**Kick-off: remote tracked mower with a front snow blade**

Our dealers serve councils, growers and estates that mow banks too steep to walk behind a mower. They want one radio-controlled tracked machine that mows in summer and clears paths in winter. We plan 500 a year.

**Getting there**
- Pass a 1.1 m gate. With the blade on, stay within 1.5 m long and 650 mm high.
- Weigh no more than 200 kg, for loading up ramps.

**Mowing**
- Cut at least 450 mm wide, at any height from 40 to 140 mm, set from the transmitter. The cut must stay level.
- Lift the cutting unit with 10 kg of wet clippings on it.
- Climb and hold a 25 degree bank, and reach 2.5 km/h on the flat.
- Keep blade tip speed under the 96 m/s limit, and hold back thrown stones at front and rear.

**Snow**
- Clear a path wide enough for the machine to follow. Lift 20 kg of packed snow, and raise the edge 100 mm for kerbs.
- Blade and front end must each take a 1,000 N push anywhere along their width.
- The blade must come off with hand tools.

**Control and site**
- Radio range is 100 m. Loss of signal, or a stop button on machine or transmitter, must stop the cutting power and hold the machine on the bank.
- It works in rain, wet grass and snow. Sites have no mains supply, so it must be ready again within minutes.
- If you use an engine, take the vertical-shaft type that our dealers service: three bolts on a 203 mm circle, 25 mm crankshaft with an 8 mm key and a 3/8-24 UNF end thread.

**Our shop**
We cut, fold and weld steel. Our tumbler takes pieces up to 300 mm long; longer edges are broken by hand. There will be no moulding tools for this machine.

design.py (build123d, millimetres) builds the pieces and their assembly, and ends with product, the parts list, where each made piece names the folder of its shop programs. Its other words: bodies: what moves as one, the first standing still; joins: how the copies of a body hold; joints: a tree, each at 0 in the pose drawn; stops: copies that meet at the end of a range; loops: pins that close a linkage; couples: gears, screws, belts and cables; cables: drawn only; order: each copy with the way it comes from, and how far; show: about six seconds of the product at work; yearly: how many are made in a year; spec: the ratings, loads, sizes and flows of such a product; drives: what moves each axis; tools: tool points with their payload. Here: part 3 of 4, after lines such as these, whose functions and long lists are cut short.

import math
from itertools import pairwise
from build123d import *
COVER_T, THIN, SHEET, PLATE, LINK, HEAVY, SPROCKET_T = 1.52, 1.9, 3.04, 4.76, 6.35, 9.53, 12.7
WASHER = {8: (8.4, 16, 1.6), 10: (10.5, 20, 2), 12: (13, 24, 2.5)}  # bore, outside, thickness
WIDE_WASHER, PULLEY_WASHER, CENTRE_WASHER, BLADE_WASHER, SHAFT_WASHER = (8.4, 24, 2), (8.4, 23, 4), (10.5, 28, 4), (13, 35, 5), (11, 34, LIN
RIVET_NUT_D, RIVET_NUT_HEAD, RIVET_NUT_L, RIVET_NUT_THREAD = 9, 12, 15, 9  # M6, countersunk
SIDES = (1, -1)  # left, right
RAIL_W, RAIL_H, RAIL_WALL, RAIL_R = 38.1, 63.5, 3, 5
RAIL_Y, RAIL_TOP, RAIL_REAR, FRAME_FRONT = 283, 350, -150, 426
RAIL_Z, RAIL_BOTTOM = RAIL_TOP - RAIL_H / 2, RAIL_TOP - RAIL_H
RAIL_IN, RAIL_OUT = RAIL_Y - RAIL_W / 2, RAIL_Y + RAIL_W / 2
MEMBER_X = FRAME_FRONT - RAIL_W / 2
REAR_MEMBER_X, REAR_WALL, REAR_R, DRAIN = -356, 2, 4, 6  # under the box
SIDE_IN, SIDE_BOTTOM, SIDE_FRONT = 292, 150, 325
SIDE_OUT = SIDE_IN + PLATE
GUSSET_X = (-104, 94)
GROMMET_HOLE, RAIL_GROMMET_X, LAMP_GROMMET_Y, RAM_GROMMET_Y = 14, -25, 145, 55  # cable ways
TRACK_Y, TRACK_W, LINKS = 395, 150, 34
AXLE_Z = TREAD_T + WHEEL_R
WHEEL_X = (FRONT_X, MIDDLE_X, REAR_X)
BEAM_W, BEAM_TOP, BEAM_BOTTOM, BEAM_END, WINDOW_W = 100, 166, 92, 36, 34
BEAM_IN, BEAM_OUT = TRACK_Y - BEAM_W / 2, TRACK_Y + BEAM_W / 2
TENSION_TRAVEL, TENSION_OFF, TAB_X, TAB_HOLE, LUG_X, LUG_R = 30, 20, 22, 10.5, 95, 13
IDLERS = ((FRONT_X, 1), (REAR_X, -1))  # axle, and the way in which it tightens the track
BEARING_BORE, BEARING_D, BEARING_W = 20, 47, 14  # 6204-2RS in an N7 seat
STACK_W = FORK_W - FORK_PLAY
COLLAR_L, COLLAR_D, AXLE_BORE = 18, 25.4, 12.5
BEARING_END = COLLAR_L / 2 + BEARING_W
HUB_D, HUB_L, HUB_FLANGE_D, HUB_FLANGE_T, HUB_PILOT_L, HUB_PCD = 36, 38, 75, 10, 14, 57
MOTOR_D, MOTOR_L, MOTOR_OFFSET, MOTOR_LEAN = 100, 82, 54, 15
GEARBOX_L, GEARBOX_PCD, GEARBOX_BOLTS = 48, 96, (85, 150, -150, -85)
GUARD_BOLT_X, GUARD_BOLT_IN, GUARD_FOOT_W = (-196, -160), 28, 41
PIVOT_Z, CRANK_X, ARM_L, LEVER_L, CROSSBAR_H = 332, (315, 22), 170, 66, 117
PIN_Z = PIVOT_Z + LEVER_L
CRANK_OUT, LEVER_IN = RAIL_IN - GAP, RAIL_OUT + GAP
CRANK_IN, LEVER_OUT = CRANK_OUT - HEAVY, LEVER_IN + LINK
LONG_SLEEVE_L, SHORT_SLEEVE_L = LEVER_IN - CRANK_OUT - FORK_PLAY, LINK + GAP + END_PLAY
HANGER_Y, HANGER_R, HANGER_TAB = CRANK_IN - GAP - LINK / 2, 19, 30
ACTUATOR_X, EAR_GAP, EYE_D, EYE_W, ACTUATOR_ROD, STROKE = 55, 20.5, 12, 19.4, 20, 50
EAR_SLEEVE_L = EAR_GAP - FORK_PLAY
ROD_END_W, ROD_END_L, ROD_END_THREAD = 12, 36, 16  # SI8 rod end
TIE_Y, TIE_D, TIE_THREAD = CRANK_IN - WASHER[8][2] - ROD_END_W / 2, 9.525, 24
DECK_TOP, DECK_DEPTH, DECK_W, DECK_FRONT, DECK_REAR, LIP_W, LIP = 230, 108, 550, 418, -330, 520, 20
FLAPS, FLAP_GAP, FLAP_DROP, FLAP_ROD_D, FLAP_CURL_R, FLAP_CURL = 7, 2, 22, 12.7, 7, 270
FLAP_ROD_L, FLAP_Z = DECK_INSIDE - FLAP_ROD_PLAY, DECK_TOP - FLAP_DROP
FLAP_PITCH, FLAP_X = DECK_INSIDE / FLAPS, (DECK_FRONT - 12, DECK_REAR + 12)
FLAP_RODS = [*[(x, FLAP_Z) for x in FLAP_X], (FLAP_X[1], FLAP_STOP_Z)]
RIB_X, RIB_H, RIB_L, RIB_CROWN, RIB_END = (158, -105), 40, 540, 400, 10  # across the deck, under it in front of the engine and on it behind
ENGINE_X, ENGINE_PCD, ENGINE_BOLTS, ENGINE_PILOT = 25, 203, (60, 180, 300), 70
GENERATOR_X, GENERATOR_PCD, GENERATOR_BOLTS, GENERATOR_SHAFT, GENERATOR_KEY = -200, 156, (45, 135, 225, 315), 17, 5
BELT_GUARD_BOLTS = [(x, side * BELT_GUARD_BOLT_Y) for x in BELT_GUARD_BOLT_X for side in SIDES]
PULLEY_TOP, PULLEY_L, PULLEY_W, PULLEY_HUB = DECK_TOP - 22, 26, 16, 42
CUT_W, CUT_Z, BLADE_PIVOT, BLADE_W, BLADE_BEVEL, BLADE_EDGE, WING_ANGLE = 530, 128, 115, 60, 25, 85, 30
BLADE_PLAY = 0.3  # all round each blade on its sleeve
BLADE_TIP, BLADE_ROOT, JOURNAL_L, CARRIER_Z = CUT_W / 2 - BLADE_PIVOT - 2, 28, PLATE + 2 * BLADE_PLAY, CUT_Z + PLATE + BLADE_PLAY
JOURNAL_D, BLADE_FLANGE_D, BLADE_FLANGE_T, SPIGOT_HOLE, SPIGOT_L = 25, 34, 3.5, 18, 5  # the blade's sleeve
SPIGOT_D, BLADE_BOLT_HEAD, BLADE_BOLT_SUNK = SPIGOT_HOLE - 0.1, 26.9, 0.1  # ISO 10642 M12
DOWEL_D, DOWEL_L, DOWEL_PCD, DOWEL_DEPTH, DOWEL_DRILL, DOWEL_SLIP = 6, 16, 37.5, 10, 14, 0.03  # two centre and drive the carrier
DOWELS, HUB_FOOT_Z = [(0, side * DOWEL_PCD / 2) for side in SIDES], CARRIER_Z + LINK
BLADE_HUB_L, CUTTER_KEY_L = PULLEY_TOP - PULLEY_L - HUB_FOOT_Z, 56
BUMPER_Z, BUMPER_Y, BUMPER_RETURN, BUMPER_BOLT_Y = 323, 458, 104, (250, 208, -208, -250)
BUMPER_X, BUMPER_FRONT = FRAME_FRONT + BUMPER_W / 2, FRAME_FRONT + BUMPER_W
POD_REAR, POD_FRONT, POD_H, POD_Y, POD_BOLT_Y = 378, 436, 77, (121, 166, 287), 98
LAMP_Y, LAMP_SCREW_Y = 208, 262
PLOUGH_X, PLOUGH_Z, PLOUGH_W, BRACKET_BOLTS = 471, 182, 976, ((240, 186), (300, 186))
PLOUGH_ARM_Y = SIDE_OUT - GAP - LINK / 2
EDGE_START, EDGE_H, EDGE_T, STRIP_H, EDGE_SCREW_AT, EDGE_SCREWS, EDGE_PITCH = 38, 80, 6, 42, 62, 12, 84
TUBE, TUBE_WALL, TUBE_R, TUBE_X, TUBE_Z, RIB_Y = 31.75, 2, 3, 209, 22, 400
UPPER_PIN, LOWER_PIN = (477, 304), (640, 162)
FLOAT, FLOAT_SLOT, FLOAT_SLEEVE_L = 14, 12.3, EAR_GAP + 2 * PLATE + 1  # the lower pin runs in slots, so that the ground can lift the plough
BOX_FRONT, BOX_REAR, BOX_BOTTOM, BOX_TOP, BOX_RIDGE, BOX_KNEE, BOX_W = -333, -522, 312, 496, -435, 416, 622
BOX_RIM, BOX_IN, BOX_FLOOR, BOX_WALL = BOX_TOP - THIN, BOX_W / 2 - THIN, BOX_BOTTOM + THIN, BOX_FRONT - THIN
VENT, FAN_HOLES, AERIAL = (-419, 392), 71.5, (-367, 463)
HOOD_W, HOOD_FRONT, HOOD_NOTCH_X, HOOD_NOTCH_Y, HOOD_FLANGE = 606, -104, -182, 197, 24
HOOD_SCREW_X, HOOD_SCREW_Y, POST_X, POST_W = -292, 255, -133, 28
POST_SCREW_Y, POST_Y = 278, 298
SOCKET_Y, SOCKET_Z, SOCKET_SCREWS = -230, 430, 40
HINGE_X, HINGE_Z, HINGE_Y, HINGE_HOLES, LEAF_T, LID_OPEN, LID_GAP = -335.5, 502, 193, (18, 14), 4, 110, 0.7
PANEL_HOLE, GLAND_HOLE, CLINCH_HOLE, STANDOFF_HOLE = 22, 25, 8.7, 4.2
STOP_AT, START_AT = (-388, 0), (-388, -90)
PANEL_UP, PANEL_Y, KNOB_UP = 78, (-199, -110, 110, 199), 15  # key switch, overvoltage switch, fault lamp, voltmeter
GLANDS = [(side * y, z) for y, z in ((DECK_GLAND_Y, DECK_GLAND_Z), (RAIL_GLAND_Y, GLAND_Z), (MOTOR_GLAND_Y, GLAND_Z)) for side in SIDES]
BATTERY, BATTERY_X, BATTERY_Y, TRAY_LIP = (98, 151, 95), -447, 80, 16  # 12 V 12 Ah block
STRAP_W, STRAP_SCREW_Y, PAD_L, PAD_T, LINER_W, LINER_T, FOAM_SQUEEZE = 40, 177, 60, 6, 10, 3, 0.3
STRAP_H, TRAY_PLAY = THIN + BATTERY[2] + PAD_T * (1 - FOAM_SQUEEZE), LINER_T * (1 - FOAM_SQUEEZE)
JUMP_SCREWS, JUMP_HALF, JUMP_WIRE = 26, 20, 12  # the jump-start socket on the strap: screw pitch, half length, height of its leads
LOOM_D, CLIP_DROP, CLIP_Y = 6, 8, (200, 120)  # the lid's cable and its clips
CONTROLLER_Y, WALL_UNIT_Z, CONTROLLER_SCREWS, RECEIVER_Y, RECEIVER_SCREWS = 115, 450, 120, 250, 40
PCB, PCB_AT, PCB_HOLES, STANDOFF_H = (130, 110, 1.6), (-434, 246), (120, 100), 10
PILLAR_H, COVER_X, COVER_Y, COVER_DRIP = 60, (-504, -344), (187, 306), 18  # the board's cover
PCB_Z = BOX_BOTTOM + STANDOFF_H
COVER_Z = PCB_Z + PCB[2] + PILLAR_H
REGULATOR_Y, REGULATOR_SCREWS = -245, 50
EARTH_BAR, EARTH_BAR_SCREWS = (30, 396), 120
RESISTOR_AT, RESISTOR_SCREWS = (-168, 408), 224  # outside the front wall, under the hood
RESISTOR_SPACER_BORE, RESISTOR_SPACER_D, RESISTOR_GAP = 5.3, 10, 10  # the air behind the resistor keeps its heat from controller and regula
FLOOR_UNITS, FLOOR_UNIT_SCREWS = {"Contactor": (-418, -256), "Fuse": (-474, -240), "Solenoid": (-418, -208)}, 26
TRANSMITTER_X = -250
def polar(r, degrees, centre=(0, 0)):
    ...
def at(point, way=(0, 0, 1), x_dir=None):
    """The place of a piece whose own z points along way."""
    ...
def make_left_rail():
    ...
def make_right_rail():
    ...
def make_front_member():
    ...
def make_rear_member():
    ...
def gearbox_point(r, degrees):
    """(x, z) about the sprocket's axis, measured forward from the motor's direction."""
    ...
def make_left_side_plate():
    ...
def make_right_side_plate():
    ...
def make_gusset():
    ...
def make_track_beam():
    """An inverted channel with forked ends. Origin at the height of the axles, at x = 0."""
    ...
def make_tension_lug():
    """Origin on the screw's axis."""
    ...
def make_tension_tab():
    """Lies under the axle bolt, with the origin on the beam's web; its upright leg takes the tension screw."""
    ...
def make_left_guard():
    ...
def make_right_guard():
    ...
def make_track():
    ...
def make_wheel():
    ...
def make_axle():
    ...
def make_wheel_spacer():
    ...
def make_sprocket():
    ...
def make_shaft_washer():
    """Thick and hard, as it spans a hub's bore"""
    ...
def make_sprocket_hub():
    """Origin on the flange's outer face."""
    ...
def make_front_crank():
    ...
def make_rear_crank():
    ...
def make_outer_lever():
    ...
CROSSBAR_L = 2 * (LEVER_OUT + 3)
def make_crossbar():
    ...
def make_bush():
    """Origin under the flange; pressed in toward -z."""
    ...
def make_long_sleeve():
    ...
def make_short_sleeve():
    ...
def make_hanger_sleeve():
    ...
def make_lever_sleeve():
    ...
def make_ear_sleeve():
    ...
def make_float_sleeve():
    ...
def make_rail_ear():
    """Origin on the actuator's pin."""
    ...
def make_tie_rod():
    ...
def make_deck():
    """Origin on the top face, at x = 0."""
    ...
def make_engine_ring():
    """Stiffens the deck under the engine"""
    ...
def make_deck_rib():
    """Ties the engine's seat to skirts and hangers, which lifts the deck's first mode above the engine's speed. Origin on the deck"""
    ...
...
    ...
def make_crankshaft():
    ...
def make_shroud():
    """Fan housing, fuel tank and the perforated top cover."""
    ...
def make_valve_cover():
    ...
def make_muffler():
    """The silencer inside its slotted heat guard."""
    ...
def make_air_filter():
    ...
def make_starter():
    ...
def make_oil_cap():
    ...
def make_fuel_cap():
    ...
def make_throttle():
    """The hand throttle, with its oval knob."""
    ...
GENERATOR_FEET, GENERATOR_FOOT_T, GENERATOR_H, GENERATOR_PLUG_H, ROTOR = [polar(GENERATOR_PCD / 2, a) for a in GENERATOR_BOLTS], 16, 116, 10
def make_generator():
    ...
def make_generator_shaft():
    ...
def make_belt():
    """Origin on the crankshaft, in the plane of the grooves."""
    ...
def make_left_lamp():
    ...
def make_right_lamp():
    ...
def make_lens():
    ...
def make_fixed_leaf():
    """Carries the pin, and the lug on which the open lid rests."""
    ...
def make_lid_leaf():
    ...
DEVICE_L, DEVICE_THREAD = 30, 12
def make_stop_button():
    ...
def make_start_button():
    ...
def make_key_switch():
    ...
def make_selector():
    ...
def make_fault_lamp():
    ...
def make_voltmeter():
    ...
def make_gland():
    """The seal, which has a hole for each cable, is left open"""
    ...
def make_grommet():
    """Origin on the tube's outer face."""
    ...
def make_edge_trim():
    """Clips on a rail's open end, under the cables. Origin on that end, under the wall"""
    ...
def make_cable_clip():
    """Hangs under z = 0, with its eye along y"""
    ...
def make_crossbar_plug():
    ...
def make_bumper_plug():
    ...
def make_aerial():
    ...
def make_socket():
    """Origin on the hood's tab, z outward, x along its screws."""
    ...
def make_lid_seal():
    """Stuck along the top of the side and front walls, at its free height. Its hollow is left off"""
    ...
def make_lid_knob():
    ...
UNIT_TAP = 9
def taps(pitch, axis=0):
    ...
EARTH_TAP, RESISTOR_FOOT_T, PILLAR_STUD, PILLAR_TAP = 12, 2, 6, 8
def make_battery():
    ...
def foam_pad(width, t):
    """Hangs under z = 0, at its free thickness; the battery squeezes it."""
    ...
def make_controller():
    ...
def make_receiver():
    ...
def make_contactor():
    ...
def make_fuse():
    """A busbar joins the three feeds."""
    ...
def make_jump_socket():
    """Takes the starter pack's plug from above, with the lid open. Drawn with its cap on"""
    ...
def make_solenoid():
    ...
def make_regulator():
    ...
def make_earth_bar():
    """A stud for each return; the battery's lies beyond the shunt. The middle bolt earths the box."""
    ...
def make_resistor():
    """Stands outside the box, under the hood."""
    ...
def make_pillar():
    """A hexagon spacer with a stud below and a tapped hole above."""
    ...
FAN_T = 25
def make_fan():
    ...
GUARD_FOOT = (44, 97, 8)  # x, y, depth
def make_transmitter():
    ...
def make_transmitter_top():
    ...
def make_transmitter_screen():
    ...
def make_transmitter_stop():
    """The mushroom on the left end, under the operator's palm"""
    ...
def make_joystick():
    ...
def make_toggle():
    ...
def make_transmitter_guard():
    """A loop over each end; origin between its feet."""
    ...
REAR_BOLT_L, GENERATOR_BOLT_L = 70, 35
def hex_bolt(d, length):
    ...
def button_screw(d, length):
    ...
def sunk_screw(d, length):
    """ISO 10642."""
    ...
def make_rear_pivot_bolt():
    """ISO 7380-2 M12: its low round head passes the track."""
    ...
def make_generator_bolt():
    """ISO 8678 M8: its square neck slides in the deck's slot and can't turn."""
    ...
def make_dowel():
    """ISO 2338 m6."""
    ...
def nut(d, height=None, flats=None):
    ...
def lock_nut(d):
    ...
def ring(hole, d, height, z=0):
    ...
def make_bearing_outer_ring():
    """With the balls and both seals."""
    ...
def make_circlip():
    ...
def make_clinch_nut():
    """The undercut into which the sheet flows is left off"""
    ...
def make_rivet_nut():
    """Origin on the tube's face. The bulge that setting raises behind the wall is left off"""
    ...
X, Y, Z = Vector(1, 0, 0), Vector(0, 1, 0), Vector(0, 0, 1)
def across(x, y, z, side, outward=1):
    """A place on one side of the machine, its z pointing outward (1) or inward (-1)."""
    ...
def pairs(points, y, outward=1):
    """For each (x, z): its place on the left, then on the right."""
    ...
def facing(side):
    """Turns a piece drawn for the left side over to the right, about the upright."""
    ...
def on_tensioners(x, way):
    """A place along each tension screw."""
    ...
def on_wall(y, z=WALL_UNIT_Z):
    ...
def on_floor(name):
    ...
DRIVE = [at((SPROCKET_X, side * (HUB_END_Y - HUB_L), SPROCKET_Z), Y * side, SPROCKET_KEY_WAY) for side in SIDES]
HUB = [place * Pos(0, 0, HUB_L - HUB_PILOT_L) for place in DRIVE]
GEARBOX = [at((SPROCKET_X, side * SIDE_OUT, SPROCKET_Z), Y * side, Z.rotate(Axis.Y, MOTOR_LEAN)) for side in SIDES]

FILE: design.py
AXLES = [(x, AXLE_Z) for x in WHEEL_X]
WHEEL = pairs(AXLES, TRACK_Y)
TAB = [at((x, side * y, AXLE_Z), Z * side * way * outward, X * way) for y, outward in ((BEAM_OUT, 1), (BEAM_IN, -1)) for x, way in IDLERS for side in SIDES]
AXLE_SEATS = list(zip(AXLES, (PLATE, WASHER[12][2], PLATE)))  # each axle, and the tab or washer under its bolt and nut
GUARD_BOLTS = [Pos(x, side * (BEAM_OUT - GUARD_BOLT_IN), BEAM_TOP) for side in SIDES for x in GUARD_BOLT_X]
PIVOTS, HANGERS, PINS = [(x, PIVOT_Z) for x in CRANK_X], [(x - ARM_L, PIVOT_Z) for x in CRANK_X], [(x, PIN_Z) for x in CRANK_X]
PLOUGH = Pos(PLOUGH_X, 0, PLOUGH_Z)
PLOUGH_PIVOT, EDGE = [(PLOUGH_X, PLOUGH_Z)], PLOUGH * FOOT.location
ENGINE, GENERATOR = Pos(ENGINE_X, 0, DECK_TOP), Pos(GENERATOR_X, 0, DECK_TOP)
BLADES = [Pos(ENGINE_X, 0, CUT_Z) * facing(side) * Pos(BLADE_PIVOT, 0, 0) for side in SIDES]
LIFT = [Pos(ACTUATOR_X, side * RAIL_Y, PIN_Z) for side in SIDES]
RAM_WAY = Vector(LOWER_PIN[0] - UPPER_PIN[0], 0, LOWER_PIN[1] - UPPER_PIN[1]).normalized()
RAM = at((UPPER_PIN[0], 0, UPPER_PIN[1]), RAM_WAY.cross(Y), RAM_WAY)
EAR_OUT = EAR_GAP / 2 + PLATE
EAR_PINS = [*[across(ACTUATOR_X, RAIL_Y, PIN_Z, side, -1) for side in SIDES], across(UPPER_PIN[0], 0, UPPER_PIN[1], -1)]
FLOAT_PIN, FLOAT_OUT = across(LOWER_PIN[0], 0, LOWER_PIN[1], -1), FLOAT_SLEEVE_L / 2 + WIDE_WASHER[2]
TIE_END = [at((x, side * TIE_Y, PIN_Z), X * way, Z) for x, way in zip(CRANK_X, (-1, 1)) for side in SIDES]
FLAP = [Pos(x, (k - (FLAPS - 1) / 2) * FLAP_PITCH, FLAP_Z) * facing(way) for x, way in zip(FLAP_X, SIDES) for k in range(FLAPS)]
LAMP = [Pos(MEMBER_X, side * LAMP_SCREW_Y, RAIL_TOP) for side in SIDES]
POST = [Pos(POST_X, side * POST_SCREW_Y, RAIL_TOP) for side in SIDES]
ON_LID = [*[Pos(*p, BOX_TOP) for p in (STOP_AT, START_AT)], *[on_slope(PANEL_UP, y, THIN) for y in PANEL_Y]]
SOCKET = at((HOOD_FRONT, SOCKET_Y, SOCKET_Z), X, Y)
TRANSMITTER = Pos(TRANSMITTER_X, 0, BOX_TOP)
TRAYS = [Pos(BATTERY_X, side * BATTERY_Y, BOX_FLOOR) for side in SIDES]
JUMP = Pos(BATTERY_X, 0, BOX_FLOOR + STRAP_H + SHEET)
TRAY_LIPS = [at(way * side * (size / 2 + TRAY_PLAY) + Z * (TRAY_LIP - 1 - LINER_W / 2), way * side, Z) for way, size in zip((X, Y), BATTERY) for side in SIDES]
RESISTOR, GENERATOR_STUDS = at((BOX_FRONT + RESISTOR_GAP, *RESISTOR_AT), X, Z), [GENERATOR * Pos(p) for p in GENERATOR_FEET]
UNDER = Rot(180, 0, 0)

if __name__ == "__main__":
    track, track_beam, wheel, axle, spacer, sprocket, hub = make_track(), make_track_beam(), make_wheel(), make_axle(), make_wheel_spacer(), make_sprocket(), make_sprocket_hub()
    copies = lambda piece, places: [place * piece for place in places]
    shifted = lambda places, *offsets: [place * Pos(0, 0, z) for place in places for z in offsets]
    flipped = lambda places, z: [place * Pos(0, 0, z) * UNDER for place in places]
    assembly = Compound(children=[
        # welded frame
        Pos(0, RAIL_Y, RAIL_Z) * make_left_rail(),  # Left rail-1
        Pos(0, -RAIL_Y, RAIL_Z) * make_right_rail(),  # Right rail-1
        Pos(MEMBER_X, 0, RAIL_Z) * make_front_member(),  # Front member-1
        *copies(make_member_sleeve(), [at((FRAME_FRONT - RAIL_W, y, BUMPER_Z), X) for y in BUMPER_BOLT_Y]),  # Member sleeve
        *copies(make_rivet_nut(), [*POST, *LAMP]),  # Rivet nut
        *copies(make_edge_trim(), [Pos(RAIL_REAR, side * (RAIL_Y - 3), RAIL_BOTTOM) for side in SIDES]),  # Edge trim
        *copies(make_pod_sleeve(), [Pos(MEMBER_X, side * POD_BOLT_Y, RAIL_BOTTOM + RAIL_WALL) for side in SIDES]),  # Pod sleeve
        Pos(REAR_MEMBER_X, 0, BOX_BOTTOM - RAIL_W / 2) * make_rear_member(),  # Rear member-1
        Pos(0, SIDE_IN, 0) * make_left_side_plate(),  # Left side plate-1
        Pos(0, -SIDE_IN, 0) * make_right_side_plate(),  # Right side plate-1
        *copies(track_beam, [Pos(0, side * TRACK_Y, AXLE_Z) for side in SIDES]),  # Track beam
        *copies(make_gusset(), [Pos(x, side * SIDE_OUT, BEAM_TOP) * facing(side) for x in GUSSET_X for side in SIDES]),  # Gusset
        *copies(make_tension_lug(), [tab * Pos(-LUG_X, TENSION_OFF, 0) for tab in TAB]),  # Tension lug
        *copies(make_rail_ear(), [place * Pos(0, k * (EAR_GAP + PLATE) / 2, 0) for place in LIFT for k in SIDES]),  # Rail ear
        Location() * make_box_shell(),  # Box shell-1
        Pos(0, BOX_IN + THIN / 2, 0) * make_left_wall(),  # Left wall-1
        Pos(0, -BOX_IN - THIN / 2, 0) * make_right_wall(),  # Right wall-1
        *copies(make_bush(), [*pairs(PIVOTS, RAIL_OUT), *pairs(PIVOTS, RAIL_IN, -1), *pairs(HANGERS, HANGER_Y + LINK / 2), *pairs(PLOUGH_PIVOT, PLOUGH_ARM_Y + LINK / 2)]),  # Bush
        # track wheels
        *copies(wheel, WHEEL),  # Wheel
        *copies(axle, WHEEL),  # Axle
        *copies(ring(BEARING_BORE, 28.6, BEARING_W), shifted(WHEEL, -BEARING_END, COLLAR_L / 2)),  # Bearing inner ring
        *copies(make_bearing_outer_ring(), shifted(WHEEL, -BEARING_END, COLLAR_L / 2)),  # Bearing outer ring
        *copies(make_circlip(), shifted(WHEEL, BEARING_END + 0.05)),  # Circlip
        *copies(spacer, shifted(WHEEL, -STACK_W / 2, BEARING_END)),  # Wheel spacer
        *copies(make_tension_tab(), TAB),  # Tension tab
        *copies(ring(*WASHER[12]), [*pairs(AXLES[1:2], BEAM_OUT), *pairs(AXLES[1:2], BEAM_IN, -1)]),  # Axle washer
        *copies(hex_bolt(12, 130), [place for point, t in AXLE_SEATS for place in pairs([point], BEAM_OUT + t)]),  # Axle bolt
        *copies(lock_nut(12), [place for point, t in AXLE_SEATS for place in pairs([point], BEAM_IN - t, -1)]),  # Axle nut
        *copies(hex_bolt(10, 130), on_tensioners(-TAB_X, 1)),  # Tension screw
        *copies(nut(10), [*on_tensioners(-TAB_X - PLATE, -1), *on_tensioners(LINK / 2 - LUG_X, 1), *on_tensioners(-LINK / 2 - LUG_X, -1)]),  # Tension nut
        # track drives
        *copies(make_track_motor(), GEARBOX),  # Track motor
        *copies(make_motor_end(), [place * Pos(MOTOR_OFFSET, 0, MOTOR_CAP_T - MOTOR_L) for place in GEARBOX]),  # Motor end
        *copies(make_drive_shaft(), DRIVE),  # Drive shaft

        *copies(hex_bolt(8, 20), pairs([gearbox_point(GEARBOX_PCD / 2, a) for a in GEARBOX_BOLTS], SIDE_IN, -1)),  # Gearbox bolt
        *copies(make_drive_key(), shifted(DRIVE, 3)),  # Drive key
        *copies(hub, HUB),  # Sprocket hub
        *copies(sprocket, shifted(HUB, SPROCKET_T / 2)),  # Sprocket
        *copies(hex_bolt(8, 25), [place * Pos(*polar(HUB_PCD / 2, a), SPROCKET_T) for place in HUB for a in range(45, 360, 90)]),  # Sprocket bolt
        *copies(make_shaft_washer(), shifted(DRIVE, HUB_L)),  # Shaft washer
        *copies(hex_bolt(10, 25), shifted(DRIVE, HUB_L + SHAFT_WASHER[2])),  # Hub bolt
        *copies(track, [Pos(0, side * TRACK_Y, 0) for side in SIDES]),  # Track
        Pos(0, BEAM_OUT, BEAM_TOP) * make_left_guard(),  # Left guard-1
        Pos(0, -BEAM_OUT, BEAM_TOP) * make_right_guard(),  # Right guard-1
        *copies(hex_bolt(8, 20), shifted(GUARD_BOLTS, LINK)),  # Guard bolt
        *copies(lock_nut(8), flipped(GUARD_BOLTS, -SHEET)),  # Guard nut
        # deck lift
        Pos(CRANK_X[0], 0, PIVOT_Z + CROSSBAR_H) * make_crossbar(),  # Crossbar-1
        *copies(make_crossbar_plug(), pairs([(CRANK_X[0], PIVOT_Z + CROSSBAR_H)], CROSSBAR_L / 2)),  # Crossbar plug
        *copies(make_front_crank(), [Pos(CRANK_X[0], side * (CRANK_OUT - HEAVY / 2), PIVOT_Z) for side in SIDES]),  # Front crank
        *copies(make_outer_lever(), [Pos(CRANK_X[0], side * (LEVER_IN + LINK / 2), PIVOT_Z) for side in SIDES]),  # Outer lever
        *copies(make_rear_crank(), [Pos(CRANK_X[1], side * (CRANK_OUT - HEAVY / 2), PIVOT_Z) for side in SIDES]),  # Rear crank
        *copies(make_long_sleeve(), pairs(PIVOTS, CRANK_OUT)),  # Long sleeve
        *copies(make_hanger_sleeve(), pairs(HANGERS, CRANK_IN, -1)),  # Hanger sleeve
        *copies(make_short_sleeve(), pairs(PLOUGH_PIVOT, SIDE_OUT, -1)),  # Short sleeve
        *copies(hex_bolt(12, 80), pairs(PIVOTS[:1], LEVER_OUT + WASHER[12][2])),  # Front pivot bolt
        *copies(make_rear_pivot_bolt(), pairs(PIVOTS[1:], CRANK_OUT + LONG_SLEEVE_L)),  # Rear pivot bolt
        *copies(hex_bolt(8, 20), pairs(HANGERS, CRANK_IN - SHORT_SLEEVE_L - WIDE_WASHER[2], -1)),  # Hanger bolt
        *copies(ring(*WIDE_WASHER), [*pairs(HANGERS, CRANK_IN - SHORT_SLEEVE_L, -1), *shifted([FLOAT_PIN], FLOAT_SLEEVE_L / 2, -FLOAT_OUT)]),  # Wide washer
        *copies(ring(*WASHER[12]), [*pairs(PLOUGH_PIVOT, SIDE_OUT - SHORT_SLEEVE_L, -1), *pairs(PIVOTS[:1], LEVER_OUT)]),  # Pivot washer
        *copies(lock_nut(12), [*pairs(PIVOTS, CRANK_IN, -1), *pairs(PLOUGH_PIVOT, SIDE_OUT - SHORT_SLEEVE_L - WASHER[12][2], -1), *shifted(BLADES, HUB_FOOT_Z + BLADE_WASHER[2] - CUT_Z)]),  # Pivot nut
        *copies(make_lift_drive(), LIFT),  # Lift drive
        *copies(make_lift_tube(), LIFT),  # Lift tube
        *copies(make_lift_rod(), LIFT),  # Lift rod
        *copies(make_lever_sleeve(), pairs(PINS[:1], CRANK_OUT)),  # Lever sleeve
        *copies(make_ear_sleeve(), shifted(EAR_PINS, -EAR_SLEEVE_L / 2)),  # Ear sleeve
        *copies(hex_bolt(8, 40), shifted(EAR_PINS, EAR_OUT)),  # Ear bolt
        *copies(hex_bolt(8, 85), pairs(PINS[:1], LEVER_OUT)),  # Lever bolt
        *copies(hex_bolt(8, 35), pairs(PINS[1:], CRANK_OUT)),  # Tie bolt
        *copies(lock_nut(8), [*flipped(EAR_PINS, -EAR_OUT), *flipped([FLOAT_PIN], -FLOAT_OUT), *pairs(PINS, TIE_Y - ROD_END_W / 2, -1)]),  # Pin nut
        *copies(ring(*WASHER[8]), pairs(PINS, CRANK_IN, -1)),  # Pin washer
        *copies(make_tie_rod(), [at((sum(CRANK_X) / 2, side * TIE_Y, PIN_Z), X) for side in SIDES]),  # Tie rod
        *copies(make_rod_end(), TIE_END),  # Rod end
        *copies(make_rod_end_ball(), pairs(PINS, TIE_Y)),  # Rod end ball
        *copies(nut(8, 4), shifted(TIE_END, ROD_END_L)),  # Jam nut
        # deck
        Pos(0, 0, DECK_TOP) * make_deck(),  # Deck-1
        ENGINE * Pos(0, 0, -SHEET - PLATE) * make_engine_ring(),  # Engine ring-1
        *copies(make_deck_rib(), [Pos(RIB_X[0], 0, DECK_TOP - SHEET) * UNDER, Pos(RIB_X[1], 0, DECK_TOP)]),  # Deck rib
        *copies(make_hanger(), [Pos(x, side * HANGER_Y, z) for x, z in HANGERS for side in SIDES]),  # Hanger
        *copies(make_flap_rod(), [at((x, 0, z), Y) for x, z in FLAP_RODS]),  # Flap rod
        *copies(make_flap(), FLAP),  # Flap
        *copies(hex_bolt(6, 12), pairs(FLAP_RODS, DECK_W / 2)),  # Flap bolt
        Pos(0, 0, DECK_TOP - SHEET) * make_belt_guard(),  # Belt guard-1
        *copies(hex_bolt(6, 16), [Pos(x, y, DECK_TOP - SHEET - THIN) * UNDER for x, y in BELT_GUARD_BOLTS]),  # Belt guard bolt
        *copies(lock_nut(6), [Pos(x, y, DECK_TOP) for x, y in BELT_GUARD_BOLTS]),  # Belt guard nut
        # engine, generator and cutter
        ENGINE * make_engine(),  # Engine-1
        ENGINE * make_crankshaft(),  # Crankshaft-1
        ENGINE * make_shroud(),  # Shroud-1
        ENGINE * make_valve_cover(),  # Valve cover-1
        ENGINE * make_muffler(),  # Muffler-1
        ENGINE * make_air_filter(),  # Air filter-1
        ENGINE * Pos(STARTER) * make_starter(),  # Starter-1
        ENGINE * Pos(OIL_CAP) * make_oil_cap(),  # Oil cap-1
        ENGINE * Pos(FUEL_CAP) * make_fuel_cap(),  # Fuel cap-1
        ENGINE * Pos(-30, 143, 126) * make_throttle(),  # Throttle-1
        *copies(hex_bolt(10, 25), flipped([ENGINE * Pos(p) for p in ENGINE_TAPS], -SHEET - PLATE)),  # Engine bolt
        GENERATOR * make_generator(),  # Generator-1
        GENERATOR * make_generator_shaft(),  # Generator shaft-1
        *copies(ring(*WASHER[8]), shifted(GENERATOR_STUDS, GENERATOR_FOOT_T)),  # Generator washer
        *copies(make_generator_bolt(), flipped(GENERATOR_STUDS, -SHEET)),  # Generator bolt
        *copies(lock_nut(8), shifted(GENERATOR_STUDS, GENERATOR_FOOT_T + WASHER[8][2])),  # Generator nut
        Pos(GENERATOR_X, 0, PULLEY_TOP - PULLEY_L - PULLEY_WASHER[2]) * UNDER * hex_bolt(8, 20),  # Pulley bolt-1
        Pos(GENERATOR_X, 0, PULLEY_TOP - PULLEY_L) * UNDER * ring(*PULLEY_WASHER),  # Pulley washer-1
        Pos(ENGINE_X, 0, PULLEY_TOP - CUTTER_KEY_L - 4) * make_cutter_key(),  # Cutter key-1
        Pos(GENERATOR_X, 0, PULLEY_TOP - 20) * make_generator_key(),  # Generator key-1
        Pos(ENGINE_X, 0, PULLEY_TOP) * make_engine_pulley(),  # Engine pulley-1
        Pos(GENERATOR_X, 0, PULLEY_TOP) * make_generator_pulley(),  # Generator pulley-1
        Pos(ENGINE_X, 0, PULLEY_TOP - PULLEY_W / 2) * make_belt(),  # Belt-1
        Pos(ENGINE_X, 0, HUB_FOOT_Z) * make_blade_hub(),  # Blade hub-1
        *copies(make_dowel(), [Pos(ENGINE_X + x, y, HUB_FOOT_Z + DOWEL_DEPTH - DOWEL_L) for x, y in DOWELS]),  # Dowel
        Pos(ENGINE_X, 0, CARRIER_Z) * make_blade_carrier(),  # Blade carrier-1
        Pos(ENGINE_X, 0, CARRIER_Z) * UNDER * ring(*CENTRE_WASHER),  # Centre washer-1
        Pos(ENGINE_X, 0, CARRIER_Z - CENTRE_WASHER[2]) * UNDER * hex_bolt(9.525, 38.1),  # Centre screw-1
        *copies(make_blade(), BLADES),  # Blade
        *copies(make_blade_sleeve(), shifted(BLADES, -BLADE_PLAY - BLADE_FLANGE_T)),  # Blade sleeve
        *copies(sunk_screw(12, 35), flipped(BLADES, BLADE_BOLT_SUNK - BLADE_PLAY - BLADE_FLANGE_T)),  # Blade bolt
        *copies(ring(*BLADE_WASHER), shifted(BLADES, HUB_FOOT_Z - CUT_Z)),  # Blade washer
        # bumper and lamps
        Pos(BUMPER_X, 0, BUMPER_Z) * make_bumper(),  # Bumper-1
        *copies(make_bumper_sleeve(), [at((FRAME_FRONT, y, BUMPER_Z), X) for y in BUMPER_BOLT_Y]),  # Bumper sleeve
        *copies(make_bumper_plug(), [at((BUMPER_X - BUMPER_RETURN, side * BUMPER_Y, BUMPER_Z), -X, Y) for side in SIDES]),  # Bumper plug
        *copies(make_bumper_ear(), [Pos(UPPER_PIN[0], side * (EAR_GAP + PLATE) / 2, UPPER_PIN[1]) for side in SIDES]),  # Bumper ear
        *copies(ring(*WASHER[10]), [at((BUMPER_FRONT, y, BUMPER_Z), X) for y in BUMPER_BOLT_Y]),  # Bumper washer
        *copies(hex_bolt(10, 80), [at((BUMPER_FRONT + WASHER[10][2], y, BUMPER_Z), X, Z) for y in BUMPER_BOLT_Y]),  # Bumper bolt
        *copies(lock_nut(10), [at((FRAME_FRONT - RAIL_W, y, BUMPER_Z), -X, Z) for y in BUMPER_BOLT_Y]),  # Bumper nut
        Pos(MEMBER_X, 0, RAIL_TOP) * make_lamp_bridge(),  # Lamp bridge-1
        *copies(ring(*WASHER[8]), [Pos(MEMBER_X, side * POD_BOLT_Y, RAIL_TOP + THIN) for side in SIDES]),  # Pod washer
        *copies(hex_bolt(8, 80), [Pos(MEMBER_X, side * POD_BOLT_Y, RAIL_TOP + THIN + WASHER[8][2]) for side in SIDES]),  # Pod bolt
        *copies(lock_nut(8), [Pos(MEMBER_X, side * POD_BOLT_Y, RAIL_BOTTOM) * UNDER for side in SIDES]),  # Pod nut
        LAMP[0] * make_left_lamp(),  # Left lamp-1
        LAMP[1] * make_right_lamp(),  # Right lamp-1
        *copies(make_lens(), [Pos(MEMBER_X + 18, side * LAMP_Y, RAIL_TOP + 35) for side in SIDES]),  # Lens
        *copies(hex_bolt(6, 20), shifted(LAMP, 3)),  # Lamp bolt
        *copies(make_grommet(), [*[Pos(x, side * y, RAIL_TOP) for x, y in ((RAIL_GROMMET_X, RAIL_Y), (MEMBER_X, LAMP_GROMMET_Y)) for side in SIDES], Pos(MEMBER_X, RAM_GROMMET_Y, RAIL_BOTTOM) * UNDER]),  # Grommet
        # plough
        *copies(make_plough_bracket(), [PLOUGH * Pos(0, side * (SIDE_OUT + LINK / 2), 0) for side in SIDES]),  # Plough bracket
        *copies(hex_bolt(10, 25), pairs(BRACKET_BOLTS, SIDE_IN, -1)),  # Bracket bolt
        *copies(lock_nut(10), pairs(BRACKET_BOLTS, SIDE_OUT + LINK)),  # Bracket nut
        *copies(hex_bolt(12, 35), pairs(PLOUGH_PIVOT, SIDE_OUT + LINK)),  # Plough bolt
        PLOUGH * make_mouldboard(),  # Mouldboard-1
        PLOUGH * Pos(TUBE_X, 0, TUBE_Z) * make_plough_tube(),  # Plough tube-1
        *copies(make_plough_arm(), [PLOUGH * Pos(0, side * PLOUGH_ARM_Y, 0) for side in SIDES]),  # Plough arm
        *copies(make_plough_end(), [PLOUGH * Pos(0, side * (PLOUGH_W - SHEET) / 2, 0) for side in SIDES]),  # Plough end
        *copies(make_plough_rib(), [PLOUGH * Pos(0, side * RIB_Y, 0) for side in SIDES]),  # Plough rib
        *copies(make_plough_ear(), [PLOUGH * Pos(0, side * (EAR_GAP + PLATE) / 2, 0) for side in SIDES]),  # Plough ear
        EDGE * make_edge_rubber(),  # Edge rubber-1
        EDGE * Pos(0, 0, EDGE_T) * make_edge_strip(),  # Edge strip-1
        *copies(sunk_screw(5, 20), [EDGE * Pos(EDGE_SCREW_AT, y, EDGE_T + PLATE - 0.05) for y in EDGE_SCREW_Y]),  # Edge screw
        *copies(lock_nut(5), [EDGE * Pos(EDGE_SCREW_AT, y, -SHEET) * UNDER for y in EDGE_SCREW_Y]),  # Edge nut
        RAM * make_plough_drive(),  # Plough drive-1
        RAM * make_plough_cylinder(),  # Plough cylinder-1
        RAM * make_plough_rod(),  # Plough rod-1
        FLOAT_PIN * Pos(0, 0, -FLOAT_SLEEVE_L / 2) * make_float_sleeve(),  # Float sleeve-1
        FLOAT_PIN * Pos(0, 0, FLOAT_OUT) * hex_bolt(8, 45),  # Float bolt-1
        # hood and lid
        Location() * make_hood(),  # Hood-1
        *copies(make_hood_post(), [place * facing(side) for place, side in zip(POST, SIDES)]),  # Hood post
        *copies(hex_bolt(6, 20), shifted(POST, SHEET)),  # Post bolt
        *copies(button_screw(6, 16), [Pos(x, y, BOX_TOP) for x, y in [*HOOD_SCREWS, *POST_SCREWS]]),  # Hood screw
        *copies(lock_nut(6), [Pos(x, y, BOX_RIM - t) * UNDER for points, t in ((HOOD_SCREWS, THIN), (POST_SCREWS, SHEET)) for x, y in points]),  # Hood nut
        SOCKET * make_socket(),  # Charging socket-1
        *copies(button_screw(4, 12), [SOCKET * Pos(x, y, 3) for x, y in taps(SOCKET_SCREWS)]),  # Socket screw
        *copies(lock_nut(4), [SOCKET * Pos(x, y, -THIN) * UNDER for x, y in taps(SOCKET_SCREWS)]),  # Socket nut
        Location() * make_lid(),  # Lid-1
        Location() * make_lid_seal(),  # Lid seal-1
        *copies(make_fixed_leaf(), [Pos(HINGE_X, side * HINGE_Y, HINGE_Z) for side in SIDES]),  # Fixed leaf
        *copies(make_lid_leaf(), [Pos(HINGE_X, side * HINGE_Y, HINGE_Z) for side in SIDES]),  # Lid leaf
        *copies(button_screw(5, 16), [Pos(x, y, BOX_TOP + LEAF_T) for way in SIDES for x, y in hinge_holes(way)]),  # Hinge screw
        *copies(lock_nut(5), [Pos(x, y, BOX_RIM - THIN * (way > 0)) * UNDER for way in SIDES for x, y in hinge_holes(way)]),  # Hinge nut
        on_slope(KNOB_UP, 0, THIN) * make_lid_knob(),  # Lid knob-1
        on_slope(KNOB_UP, 0, -THIN) * UNDER * make_clinch_nut(),  # Clinch nut-1
        ON_LID[0] * make_stop_button(),  # Stop button-1
        ON_LID[1] * make_start_button(),  # Start button-1
        ON_LID[2] * make_key_switch(),  # Key switch-1
        ON_LID[3] * make_selector(),  # Overvoltage switch-1
        ON_LID[4] * make_fault_lamp(),  # Fault lamp-1
        ON_LID[5] * make_voltmeter(),  # Voltmeter-1
        *copies(nut(PANEL_HOLE, 4, 27), flipped(ON_LID, -THIN)),  # Panel nut
        *copies(make_cable_clip(), [Pos(STOP_AT[0], y, BOX_RIM) for y in CLIP_Y]),  # Cable clip
        # inside the box
        *copies(make_battery_tray(), TRAYS),  # Battery tray
        *copies(make_battery(), shifted(TRAYS, THIN)),  # Battery
        Pos(BATTERY_X, 0, BOX_FLOOR) * make_battery_strap(),  # Battery strap-1
        JUMP * make_jump_socket(),  # Jump socket-1
        *copies(foam_pad(STRAP_W, PAD_T), shifted(TRAYS, STRAP_H)),  # Battery pad
        *copies(foam_pad(LINER_W, LINER_T), [tray * lip for tray in TRAYS for lip in TRAY_LIPS]),  # Tray liner
        *copies(hex_bolt(6, 16), [Pos(BATTERY_X, side * STRAP_SCREW_Y, BOX_FLOOR + SHEET) for side in SIDES]),  # Strap bolt
        *copies(lock_nut(6), [Pos(BATTERY_X, side * STRAP_SCREW_Y, BOX_BOTTOM) * UNDER for side in SIDES]),  # Strap nut
        *copies(make_controller(), [on_wall(side * CONTROLLER_Y) for side in SIDES]),  # Motor controller
        on_wall(RECEIVER_Y) * make_receiver(),  # Receiver-1
        on_floor("Contactor") * make_contactor(),  # Contactor-1
        on_floor("Fuse") * make_fuse(),  # Fuse-1
        on_floor("Solenoid") * make_solenoid(),  # Solenoid-1
        on_wall(REGULATOR_Y) * make_regulator(),  # Regulator-1
        on_wall(*EARTH_BAR) * make_earth_bar(),  # Earth bar-1
        at((BOX_FRONT, *EARTH_BAR), X, Z) * hex_bolt(8, 12),  # Earth bolt-1
        RESISTOR * make_resistor(),  # Braking resistor-1
        *copies(ring(RESISTOR_SPACER_BORE, RESISTOR_SPACER_D, RESISTOR_GAP), [at((BOX_FRONT, y, z), X) for y, z in RESISTOR_HOLES]),  # Resistor spacer
        *copies(button_screw(5, 25), [at((BOX_FRONT + RESISTOR_GAP + RESISTOR_FOOT_T, y, z), X) for y, z in RESISTOR_HOLES]),  # Resistor screw
        *copies(lock_nut(5), [on_wall(y, z) for y, z in RESISTOR_HOLES]),  # Resistor nut
        *copies(button_screw(5, 10), [*[Pos(x, y, BOX_BOTTOM) * UNDER for x, y in FLOOR_SCREWS], *[at((BOX_FRONT, y, WALL_UNIT_Z), X) for y in WALL_SCREWS], *[at((BOX_FRONT, y, z), X) for y, z in EARTH_SCREWS], *[JUMP * Pos(x, y, -SHEET) * UNDER for x, y in taps(JUMP_SCREWS, 1)]]),  # Unit screw
        Pos(*PCB_AT, PCB_Z) * make_relay_board(),  # Relay board-1
        *copies(ring(3, STANDOFF_HOLE, STANDOFF_H), [Pos(x, y, BOX_BOTTOM) for x, y in PCB_SCREWS]),  # Standoff
        *copies(make_pillar(), [Pos(x, y, PCB_Z + PCB[2]) for x, y in PCB_SCREWS]),  # Pillar
        Pos(0, 0, COVER_Z) * make_board_cover(),  # Board cover-1
        *copies(button_screw(3, 6), [Pos(x, y, COVER_Z + COVER_T) for x, y in PCB_SCREWS]),  # Board screw
        across(VENT[0], BOX_IN, VENT[1], -1, -1) * make_fan(),  # Fan-1
        *copies(button_screw(4, 35), [across(x, BOX_W / 2, z, -1) for x, z in FAN_SCREWS]),  # Fan screw
        *copies(lock_nut(4), [across(x, BOX_IN - FAN_T, z, -1, -1) for x, z in FAN_SCREWS]),  # Fan nut
        across(AERIAL[0], BOX_W / 2, AERIAL[1], -1) * make_aerial(),  # Aerial-1
        across(AERIAL[0], BOX_IN, AERIAL[1], -1, -1) * nut(12, 6),  # Aerial nut-1
        *copies(make_gland(), [at((BOX_FRONT, y, z), X, Z) for y, z in GLANDS]),  # Gland
        *copies(nut(GLAND_HOLE, 5, 30), [at((BOX_WALL, y, z), -X, Z) for y, z in GLANDS]),  # Gland nut
        # transmitter
        TRANSMITTER * make_transmitter(),  # Transmitter-1
        TRANSMITTER * make_transmitter_top(),  # Transmitter top-1
        TRANSMITTER * make_transmitter_screen(),  # Transmitter screen-1
        TRANSMITTER * at((0, 110, 34), Y) * make_transmitter_stop(),  # Transmitter stop-1
        *copies(make_joystick(), [TRANSMITTER * Pos(-6, side * 68, 49) for side in SIDES]),  # Joystick
        *copies(make_toggle(), [TRANSMITTER * Pos(-36, y, 52) for y in (-12, 4, 20, 36)]),  # Toggle
        *copies(make_transmitter_guard(), [TRANSMITTER * facing(side) * Pos(0, GUARD_FOOT[1], 47) for side in SIDES]),  # Transmitter guard
    ])


# ================================================================ product
def named(piece, *numbers):
    """Copies of a piece: one number n gives 1 to n; two give that span; a third is the step."""
    first, last, step = (1, numbers[0], 1) if len(numbers) == 1 else (*numbers, 1)[:3]
    return [f"{piece}-{n}" for n in range(first, last + 1, step)]


def one(*pieces, n=1):
    return [f"{piece}-{n}" for piece in pieces]


def made(finish, material, *pieces):
    return {piece: {"folder": piece.lower().replace(" ", "_"), "material": material, "finish": finish} for piece in pieces}


def unit(name, finish, material, grams, threads=()):
    return {"bought": name, "finish": finish, "material": material, "grams": grams, **({"threads": list(threads)} if threads else {})}


def thread(d, pitch, start, end, male=False):
    return {"male": male, "d": d, "pitch": pitch, "from": list(start), "to": list(end)}


def tapped(d, pitch, points, depth):
    return [thread(d, pitch, (x, y, 0), (x, y, depth)) for x, y in points]


ORANGE, GRAPHITE, GREY, BLACK, ZINC = "#f0501a paint", "#3c3f45 paint", "#5c5f64 paint", "#17181a paint", "zinc steel"
S235, S355, FREE_CUTTING, ALLOY, PLASTIC = "mild steel S235", "structural steel S355", "free-cutting steel 11SMnPb30", "aluminium A380", "#17181a plastic"
GEARMOTOR = "brushless gear motor 24 V 450 W 3000 rpm, 42:1, offset output, with Hall sensors and spring-applied brake"
PETROL_ENGINE = "vertical-shaft four-stroke petrol motor 224 cc 4.5 kW with tank, silencer, fuel shut-off valve, 24 V starter, and spring-applied flywheel brake with 24 V release magnet and ignition cut-out"
DYNAMO = "permanent-magnet generator 28 V 1.5 kW, three-phase"
LIFT_ACTUATOR = "linear actuator 24 V 1500 N 8 mm/s, 50 mm stroke, self-locking, with limit switches"
RAM_ACTUATOR = "short linear actuator 24 V 3000 N 5 mm/s, 50 mm stroke, self-locking to 5000 N, with limit switches"
RADIO = "industrial radio transmitter 2.4 GHz, 200 m, with stop button and its own cells"
WORK_LAMP, HINGE, BEARING = "LED work lamp 24 V 12 W", "torque hinge 54 x 50, 2 N m, with 110 degree stop", "sealed ball bearing 6204-2RS C3, 20 x 47 x 14"
PANEL_THREAD = [thread(PANEL_HOLE, 1, (0, 0, 0), (0, 0, -DEVICE_THREAD), True)]
IN_TAPPED_HOLES = {
    "Gearbox bolt": "ISO4017 M8x20", "Sprocket bolt": "ISO4017 M8x25", "Hub bolt": "ISO4017 M10x25", "Hanger bolt": "ISO4017 M8x20", "Flap bolt": "ISO4017 M6x12",
    "Engine bolt": "ISO4017 M10x25", "Pulley bolt": "ISO4017 M8x20", "Lamp bolt": "ISO4017 M6x20", "Post bolt": "ISO4017 M6x20", "Unit screw": "ISO7380 M5x10", "Board screw": "ISO7380 M3x6", "Earth bolt": "ISO4017 M8x12",
}
STANDARD = {
    **{piece: f"{size} with locking patch" for piece, size in IN_TAPPED_HOLES.items()},
    "Axle bolt": "ISO4017 M12x130", "Axle nut": "ISO7040 M12", "Axle washer": "ISO7089 M12", "Tension screw": "ISO4017 M10x130", "Tension nut": "ISO4032 M10", "Guard bolt": "ISO4017 M8x20", "Guard nut": "ISO7040 M8",
    "Front pivot bolt": "ISO4017 M12x80", "Pivot washer": "ISO7089 M12", "Pivot nut": "ISO7040 M12", "Blade bolt": "ISO10642 M12x35, class 10.9", "Dowel": "ISO2338 6x16",
    "Ear bolt": "ISO4017 M8x40", "Lever bolt": "ISO4017 M8x85", "Pin washer": "ISO7089 M8", "Tie bolt": "ISO4017 M8x35", "Pin nut": "ISO7040 M8", "Jam nut": "ISO4035 M8",
    "Generator washer": "ISO7089 M8", "Belt guard bolt": "ISO4017 M6x16", "Belt guard nut": "ISO7040 M6", "Generator nut": "ISO7040 M8", "Bumper bolt": "ISO4017 M10x80",
    "Bumper washer": "ISO7089 M10", "Pod washer": "ISO7089 M8", "Float bolt": "ISO4017 M8x45", "Resistor screw": "ISO7380 M5x25, stainless A2", "Resistor nut": "ISO7040 M5",
    "Bumper nut": "ISO7040 M10", "Pod bolt": "ISO4017 M8x80", "Pod nut": "ISO7040 M8", "Bracket bolt": "ISO4017 M10x25", "Bracket nut": "ISO7040 M10",
    "Plough bolt": "ISO4017 M12x35", "Edge nut": "ISO7040 M5", "Hood screw": "ISO7380 M6x16", "Hood nut": "ISO7040 M6",
    "Socket screw": "ISO7380 M4x12", "Socket nut": "ISO10511 M4", "Hinge screw": "ISO7380 M5x16", "Hinge nut": "ISO7040 M5", "Clinch nut": "CLINCH M6", "Strap bolt": "ISO4017 M6x16",
    "Strap nut": "ISO7040 M6", "Standoff": "STANDOFF M3x10", "Fan screw": "ISO7380 M4x35", "Fan nut": "ISO10511 M4", "Aerial nut": "ISO4035 M12",
}
PIECES = {
    **made(ORANGE, S355, "Left rail", "Right rail", "Front member", "Rear member", "Left side plate", "Right side plate", "Track beam", "Gusset", "Plough arm"),
    **made(ORANGE, S235, "Tension lug", "Tension tab", "Rail ear", "Box shell", "Left wall", "Right wall", "Battery tray", "Lid", "Hood", "Lamp bridge",
           "Mouldboard", "Plough tube", "Plough end", "Plough rib", "Plough ear"),
    **made(GRAPHITE, S355, "Plough bracket"),
    **made(GRAPHITE, S235, "Bumper", "Bumper ear", "Crossbar", "Front crank", "Outer lever", "Rear crank", "Deck", "Engine ring", "Deck rib", "Belt guard", "Hanger", "Hood post"),
    **made(GREY, S355, "Left guard", "Right guard"),
    **made(GREY, S235, "Edge strip"),
    **made(BLACK, S235, "Flap", "Battery strap"),
    **made(BLACK, S355, "Blade carrier"),
    **made("blackened steel", "alloy steel 42CrMo4", "Blade sleeve"),
    **made("blackened steel", "wear steel 450 HB", "Shaft washer"),
    **made(BLACK, "ductile iron", "Wheel"),
    **made(BLACK, "wear steel 450 HB", "Sprocket", "Blade"),
    **made(ZINC, "steel C45", "Axle", "Sprocket hub", "Tie rod", "Blade hub", "Engine pulley"),
    **made(ZINC, FREE_CUTTING, "Wheel spacer", "Long sleeve", "Short sleeve", "Hanger sleeve", "Lever sleeve", "Ear sleeve", "Float sleeve", "Bumper sleeve", "Member sleeve", "Pod sleeve", "Flap rod"),
    **made("aluminium", "aluminium 6061-T6", "Generator pulley"),
    **made("aluminium", "aluminium 5052-H32", "Board cover"),
    **made("bronze", "phosphor bronze", "Bush"),
    **made("black rubber", "rubber NR", "Edge rubber"),
    **made("green", "FR4", "Relay board"),
    **{piece: {"bought": name} for piece, name in STANDARD.items()},

    "Edge screw": {"bought": "ISO10642 M5x20", "finish": GREY},
    "Track": unit("rubber track 150 x 60 x 34 with steel cores and cords", "#26272a rubber", "rubber NR", 9000),
    "Bearing inner ring": unit(BEARING, "steel", "bearing steel 100Cr6", 30),
    "Bearing outer ring": unit(BEARING, "steel", "bearing steel 100Cr6", 76),
    "Circlip": {**unit("circlip DIN 472 47 x 1.75", "blackened steel", "spring steel", 7), "flexible": True},
    "Pulley washer": unit("hardened washer DIN 6340 8.4 x 23 x 4", "blackened steel", "steel C45", 11),
    "Centre washer": unit("hardened washer DIN 6340 10.5 x 28 x 4", "blackened steel", "steel C45", 17),
    "Blade washer": unit("hardened washer DIN 6340 13 x 35 x 5", "blackened steel", "steel C45", 32),
    "Rear pivot bolt": unit("flanged button head screw ISO 7380-2, M12 x 70, class 10.9", ZINC, "bolt steel 23MnB4", 72, [thread(12, 1.75, (0, 0, 0), (0, 0, -REAR_BOLT_L), True)]),
    "Generator bolt": unit("cup head square neck bolt ISO 8678, M8 x 35", ZINC, "bolt steel 23MnB4", 18, [thread(8, 1.25, (0, 0, -5), (0, 0, -GENERATOR_BOLT_L), True)]),
    "Pillar": unit("hexagon spacer M3 x 60, male and female", ZINC, FREE_CUTTING, 12, [thread(3, 0.5, (0, 0, 0), (0, 0, -PILLAR_STUD), True), thread(3, 0.5, (0, 0, PILLAR_H), (0, 0, PILLAR_H - PILLAR_TAP))]),
    "Wide washer": unit("large washer ISO 7093 8.4 x 24 x 2", ZINC, S235, 6),
    "Rivet nut": unit("countersunk rivet nut M6, 9 x 15", ZINC, "cold-heading steel C10C", 4, [thread(6, 1, (0, 0, RIVET_NUT_THREAD - RIVET_NUT_L), (0, 0, -RIVET_NUT_L))]),
    "Drive key": unit("parallel key DIN 6885 A 6 x 6 x 28", "steel", "steel C45", 8),
    "Cutter key": unit("parallel key DIN 6885 A 8 x 7 x 56", "steel", "steel C45", 24),
    "Generator key": unit("parallel key DIN 6885 A 5 x 5 x 18", "steel", "steel C45", 3),
    "Centre screw": unit("hexagon screw 3/8-24 UNF x 1 1/2, grade 8, with locking patch", ZINC, "bolt steel 23MnB4", 29, [thread(9.525, 1.058, (0, 0, 0), (0, 0, -38.1), True)]),
    "Track motor": unit(GEARMOTOR, BLACK, ALLOY, 4500, tapped(8, 1.25, GEARBOX_TAPS, 20)),
    "Motor end": unit(GEARMOTOR, "aluminium", ALLOY, 450),
    "Drive shaft": unit(GEARMOTOR, "steel", "alloy steel 42CrMo4", 1050, [thread(10, 1.5, (0, 0, HUB_L - 2), (0, 0, HUB_L - 26))]),
    "Lift drive": unit(LIFT_ACTUATOR, "#6b6a58 paint", ALLOY, 650),
    "Lift tube": unit(LIFT_ACTUATOR, "aluminium", "aluminium 6063-T6", 250),
    "Lift rod": unit(LIFT_ACTUATOR, "stainless steel", "stainless steel 304", 150),
    "Plough drive": unit(RAM_ACTUATOR, "#222326 paint", ALLOY, 700),
    "Plough cylinder": unit(RAM_ACTUATOR, "#38343a paint", "aluminium 6063-T6", 200),
    "Plough rod": unit(RAM_ACTUATOR, "blackened steel", "stainless steel 304", 150),
    "Rod end": unit("rod end SI8, M8 female", ZINC, "steel C45", 32, [thread(8, 1.25, (0, 0, ROD_END_L), (0, 0, ROD_END_L - ROD_END_THREAD))]),
    "Rod end ball": unit("rod end SI8, M8 female", "steel", "bearing steel 100Cr6", 10),
    "Engine": unit(PETROL_ENGINE, "#3b3b3d paint", ALLOY, 7400, tapped(10, 1.5, ENGINE_TAPS, 22)),
    "Crankshaft": unit(PETROL_ENGINE, "steel", "alloy steel 42CrMo4", 3400, [thread(9.525, 1.058, (0, 0, HUB_FOOT_Z + 2 - DECK_TOP), (0, 0, HUB_FOOT_Z + 34 - DECK_TOP))]),
    "Shroud": unit(PETROL_ENGINE, "#1d1e21 plastic", "PA6-GF30", 1600),
    "Valve cover": unit(PETROL_ENGINE, "aluminium", ALLOY, 150),
    "Muffler": unit(PETROL_ENGINE, BLACK, "steel DC01", 1100),
    "Air filter": unit(PETROL_ENGINE, PLASTIC, "PP", 400),
    "Starter": unit(PETROL_ENGINE, BLACK, "steel DC01", 1000),
    "Oil cap": unit(PETROL_ENGINE, "#f2c210 plastic", "PA6", 25),
    "Fuel cap": unit(PETROL_ENGINE, PLASTIC, "PA6", 35),
    "Throttle": unit(PETROL_ENGINE, PLASTIC, "PA6", 40),
    "Generator": unit(DYNAMO, BLACK, ALLOY, 2800),
    "Generator shaft": unit(DYNAMO, "steel", "steel C45", 1800, [thread(8, 1.25, (0, 0, PULLEY_TOP - PULLEY_L + 2 - DECK_TOP), (0, 0, PULLEY_TOP - PULLEY_L + 21 - DECK_TOP))]),
    "Belt": unit("V belt SPZ 700", "black rubber", "rubber CR", 50),
    "Left lamp": unit(WORK_LAMP, BLACK, ALLOY, 150),
    "Right lamp": unit(WORK_LAMP, BLACK, ALLOY, 150),
    "Lens": unit(WORK_LAMP, "#e4e8ec plastic", "PC", 10),
    "Grommet": unit("rubber grommet 14 x 8, for a 3 mm wall", "black rubber", "rubber EPDM", 1),
    "Edge trim": unit("clip-on edge trim with steel core, for a 3 mm wall", "black rubber", "rubber EPDM", 2),
    "Cable clip": unit("self-adhesive cable clip, 6 mm", PLASTIC, "PA6", 1),
    "Battery pad": unit("self-adhesive EPDM foam pad 40 x 60 x 6", "black rubber", "foam", 2),
    "Tray liner": unit("self-adhesive EPDM foam strip 10 x 60 x 3", "black rubber", "foam", 0.3),
    "Lid seal": unit("self-adhesive EPDM hollow seal 8 x 10", "black rubber", "rubber EPDM", 45),
    "Crossbar plug": unit("ribbed tube insert 22, round", PLASTIC, "TPE", 3),
    "Bumper plug": unit("ribbed tube insert 38 x 19", PLASTIC, "TPE", 6),
    "Charging socket": unit("panel charging socket 30 V 15 A with cap", PLASTIC, "PA6 V0", 20),
    "Jump socket": unit("two-pole battery socket 24 V 50 A with cap", PLASTIC, "PA6 V0", 60, tapped(5, 0.8, taps(JUMP_SCREWS, 1), UNIT_TAP)),
    "Fixed leaf": unit(HINGE, BLACK, "zinc", 45),
    "Lid leaf": unit(HINGE, BLACK, "zinc", 40),
    "Lid knob": unit("star knob M6 x 10 with locking patch", PLASTIC, "steel C45", 12, [thread(6, 1, (0, 0, 0), (0, 0, -10), True)]),
    "Stop button": unit("emergency stop switch 22 mm, twist release, normally closed, 10 A", "#d01818 plastic", "PA6 V0", 45, PANEL_THREAD),
    "Start button": unit("push button switch 22 mm, 24 V 5 A", "stainless steel", "stainless steel 304", 30, PANEL_THREAD),
    "Key switch": unit("main key switch 22 mm, 24 V 10 A", PLASTIC, "PA6 V0", 40, PANEL_THREAD),
    "Overvoltage switch": unit("selector switch 22 mm, spring return, normally closed, 24 V 5 A", PLASTIC, "PA6 V0", 30, PANEL_THREAD),
    "Fault lamp": unit("LED indicator 22 mm, 24 V 0.5 W", "#c02020 plastic", "PC", 15, PANEL_THREAD),
    "Voltmeter": unit("digital voltmeter 22 mm, 6 to 60 V", PLASTIC, "PC", 20, PANEL_THREAD),
    "Panel nut": unit("panel nut M22 x 1", PLASTIC, "PA6", 2, tapped(PANEL_HOLE, 1, [(0, 0)], 4)),
    "Battery": unit("sealed lead-acid battery 12 V 12 Ah with M5 terminals", PLASTIC, "ABS", 3700),
    "Motor controller": unit("brushless motor controller 24 V 50 A peak, with brake output, IP65", "aluminium", "aluminium 6063-T6", 420, tapped(5, 0.8, taps(CONTROLLER_SCREWS, 1), UNIT_TAP)),
    "Receiver": unit("radio receiver 2.4 GHz, 5 V, SBUS, IP65", PLASTIC, "ABS", 40, tapped(5, 0.8, taps(RECEIVER_SCREWS, 1), UNIT_TAP)),
    "Contactor": unit("main contactor 24 V coil, 100 A", PLASTIC, "PBT-GF30 V0", 250, tapped(5, 0.8, taps(FLOOR_UNIT_SCREWS), UNIT_TAP)),
    "Fuse": unit("three-way MIDI fuse holder with fuses of 60 A, 100 A and 30 A", PLASTIC, "PBT-GF30 V0", 140, tapped(5, 0.8, taps(FLOOR_UNIT_SCREWS), UNIT_TAP)),
    "Solenoid": unit("starter solenoid 24 V coil, 150 A", "brass", "steel DC01", 170, tapped(5, 0.8, taps(FLOOR_UNIT_SCREWS), UNIT_TAP)),
    "Regulator": unit("three-phase rectifier-regulator 28 V 60 A, potted, with charge limit and brake chopper, chopper input active high", "aluminium", ALLOY, 340, tapped(5, 0.8, taps(REGULATOR_SCREWS, 1), UNIT_TAP)),
    "Earth bar": unit("earth busbar 150 A with six M6 studs and shunt", "brass", "brass C260", 160, [*tapped(5, 0.8, taps(EARTH_BAR_SCREWS, 1), UNIT_TAP), *tapped(8, 1.25, [(0, 0)], EARTH_TAP)]),
    "Braking resistor": unit("aluminium-clad braking resistor 2 ohm 400 W, IP65", BLACK, "aluminium 6063-T6", 680),
    "Resistor spacer": unit("round spacer 5.3 x 10 x 10", "stainless steel", "stainless steel 304", 4),
    "Fan": unit("fan 80 x 25, 24 V 2 W", PLASTIC, "PBT-GF30 V0", 80),
    "Aerial": unit("stub aerial 2.4 GHz, M12 bulkhead", PLASTIC, "TPU", 25, [thread(12, 1.75, (0, 0, 0), (0, 0, -12), True)]),
    "Gland": unit("cable gland M25 x 1.5 with multi-hole seal", PLASTIC, "PA6", 16, [thread(GLAND_HOLE, 1.5, (0, 0, 0), (0, 0, -11), True)]),
    "Gland nut": unit("lock nut M25 x 1.5", PLASTIC, "PA6", 3, tapped(GLAND_HOLE, 1.5, [(0, 0)], 5)),
    "Transmitter": unit(RADIO, PLASTIC, "PA6", 450),
    "Transmitter top": unit(RADIO, "#12b0a8 plastic", "PA6", 300),
    "Transmitter screen": unit(RADIO, "#20262c plastic", "PC", 20),
    "Transmitter stop": unit(RADIO, "#d01818 plastic", "PA6", 10),
    "Joystick": unit(RADIO, PLASTIC, "PA6", 25),
    "Toggle": unit(RADIO, PLASTIC, "PA6", 6),
    "Transmitter guard": unit(RADIO, BLACK, "aluminium 6063-T6", 30),
}

# ---- what moves as one
HAND = dict(zip(("left", "right"), SIDES))
WHEELS = [f"{hand} {place} wheel" for place in ("front", "middle", "rear") for hand in HAND]
ENGINE_PARTS = one("Engine", "Shroud", "Valve cover", "Muffler", "Air filter", "Starter", "Oil cap", "Fuel cap", "Throttle")
DEVICES = one("Stop button", "Start button", "Key switch", "Overvoltage switch", "Fault lamp", "Voltmeter")
TRANSMITTER_PARTS = [*one("Transmitter", "Transmitter top", "Transmitter screen", "Transmitter stop"), *named("Joystick", 2), *named("Toggle", 4), *named("Transmitter guard", 2)]
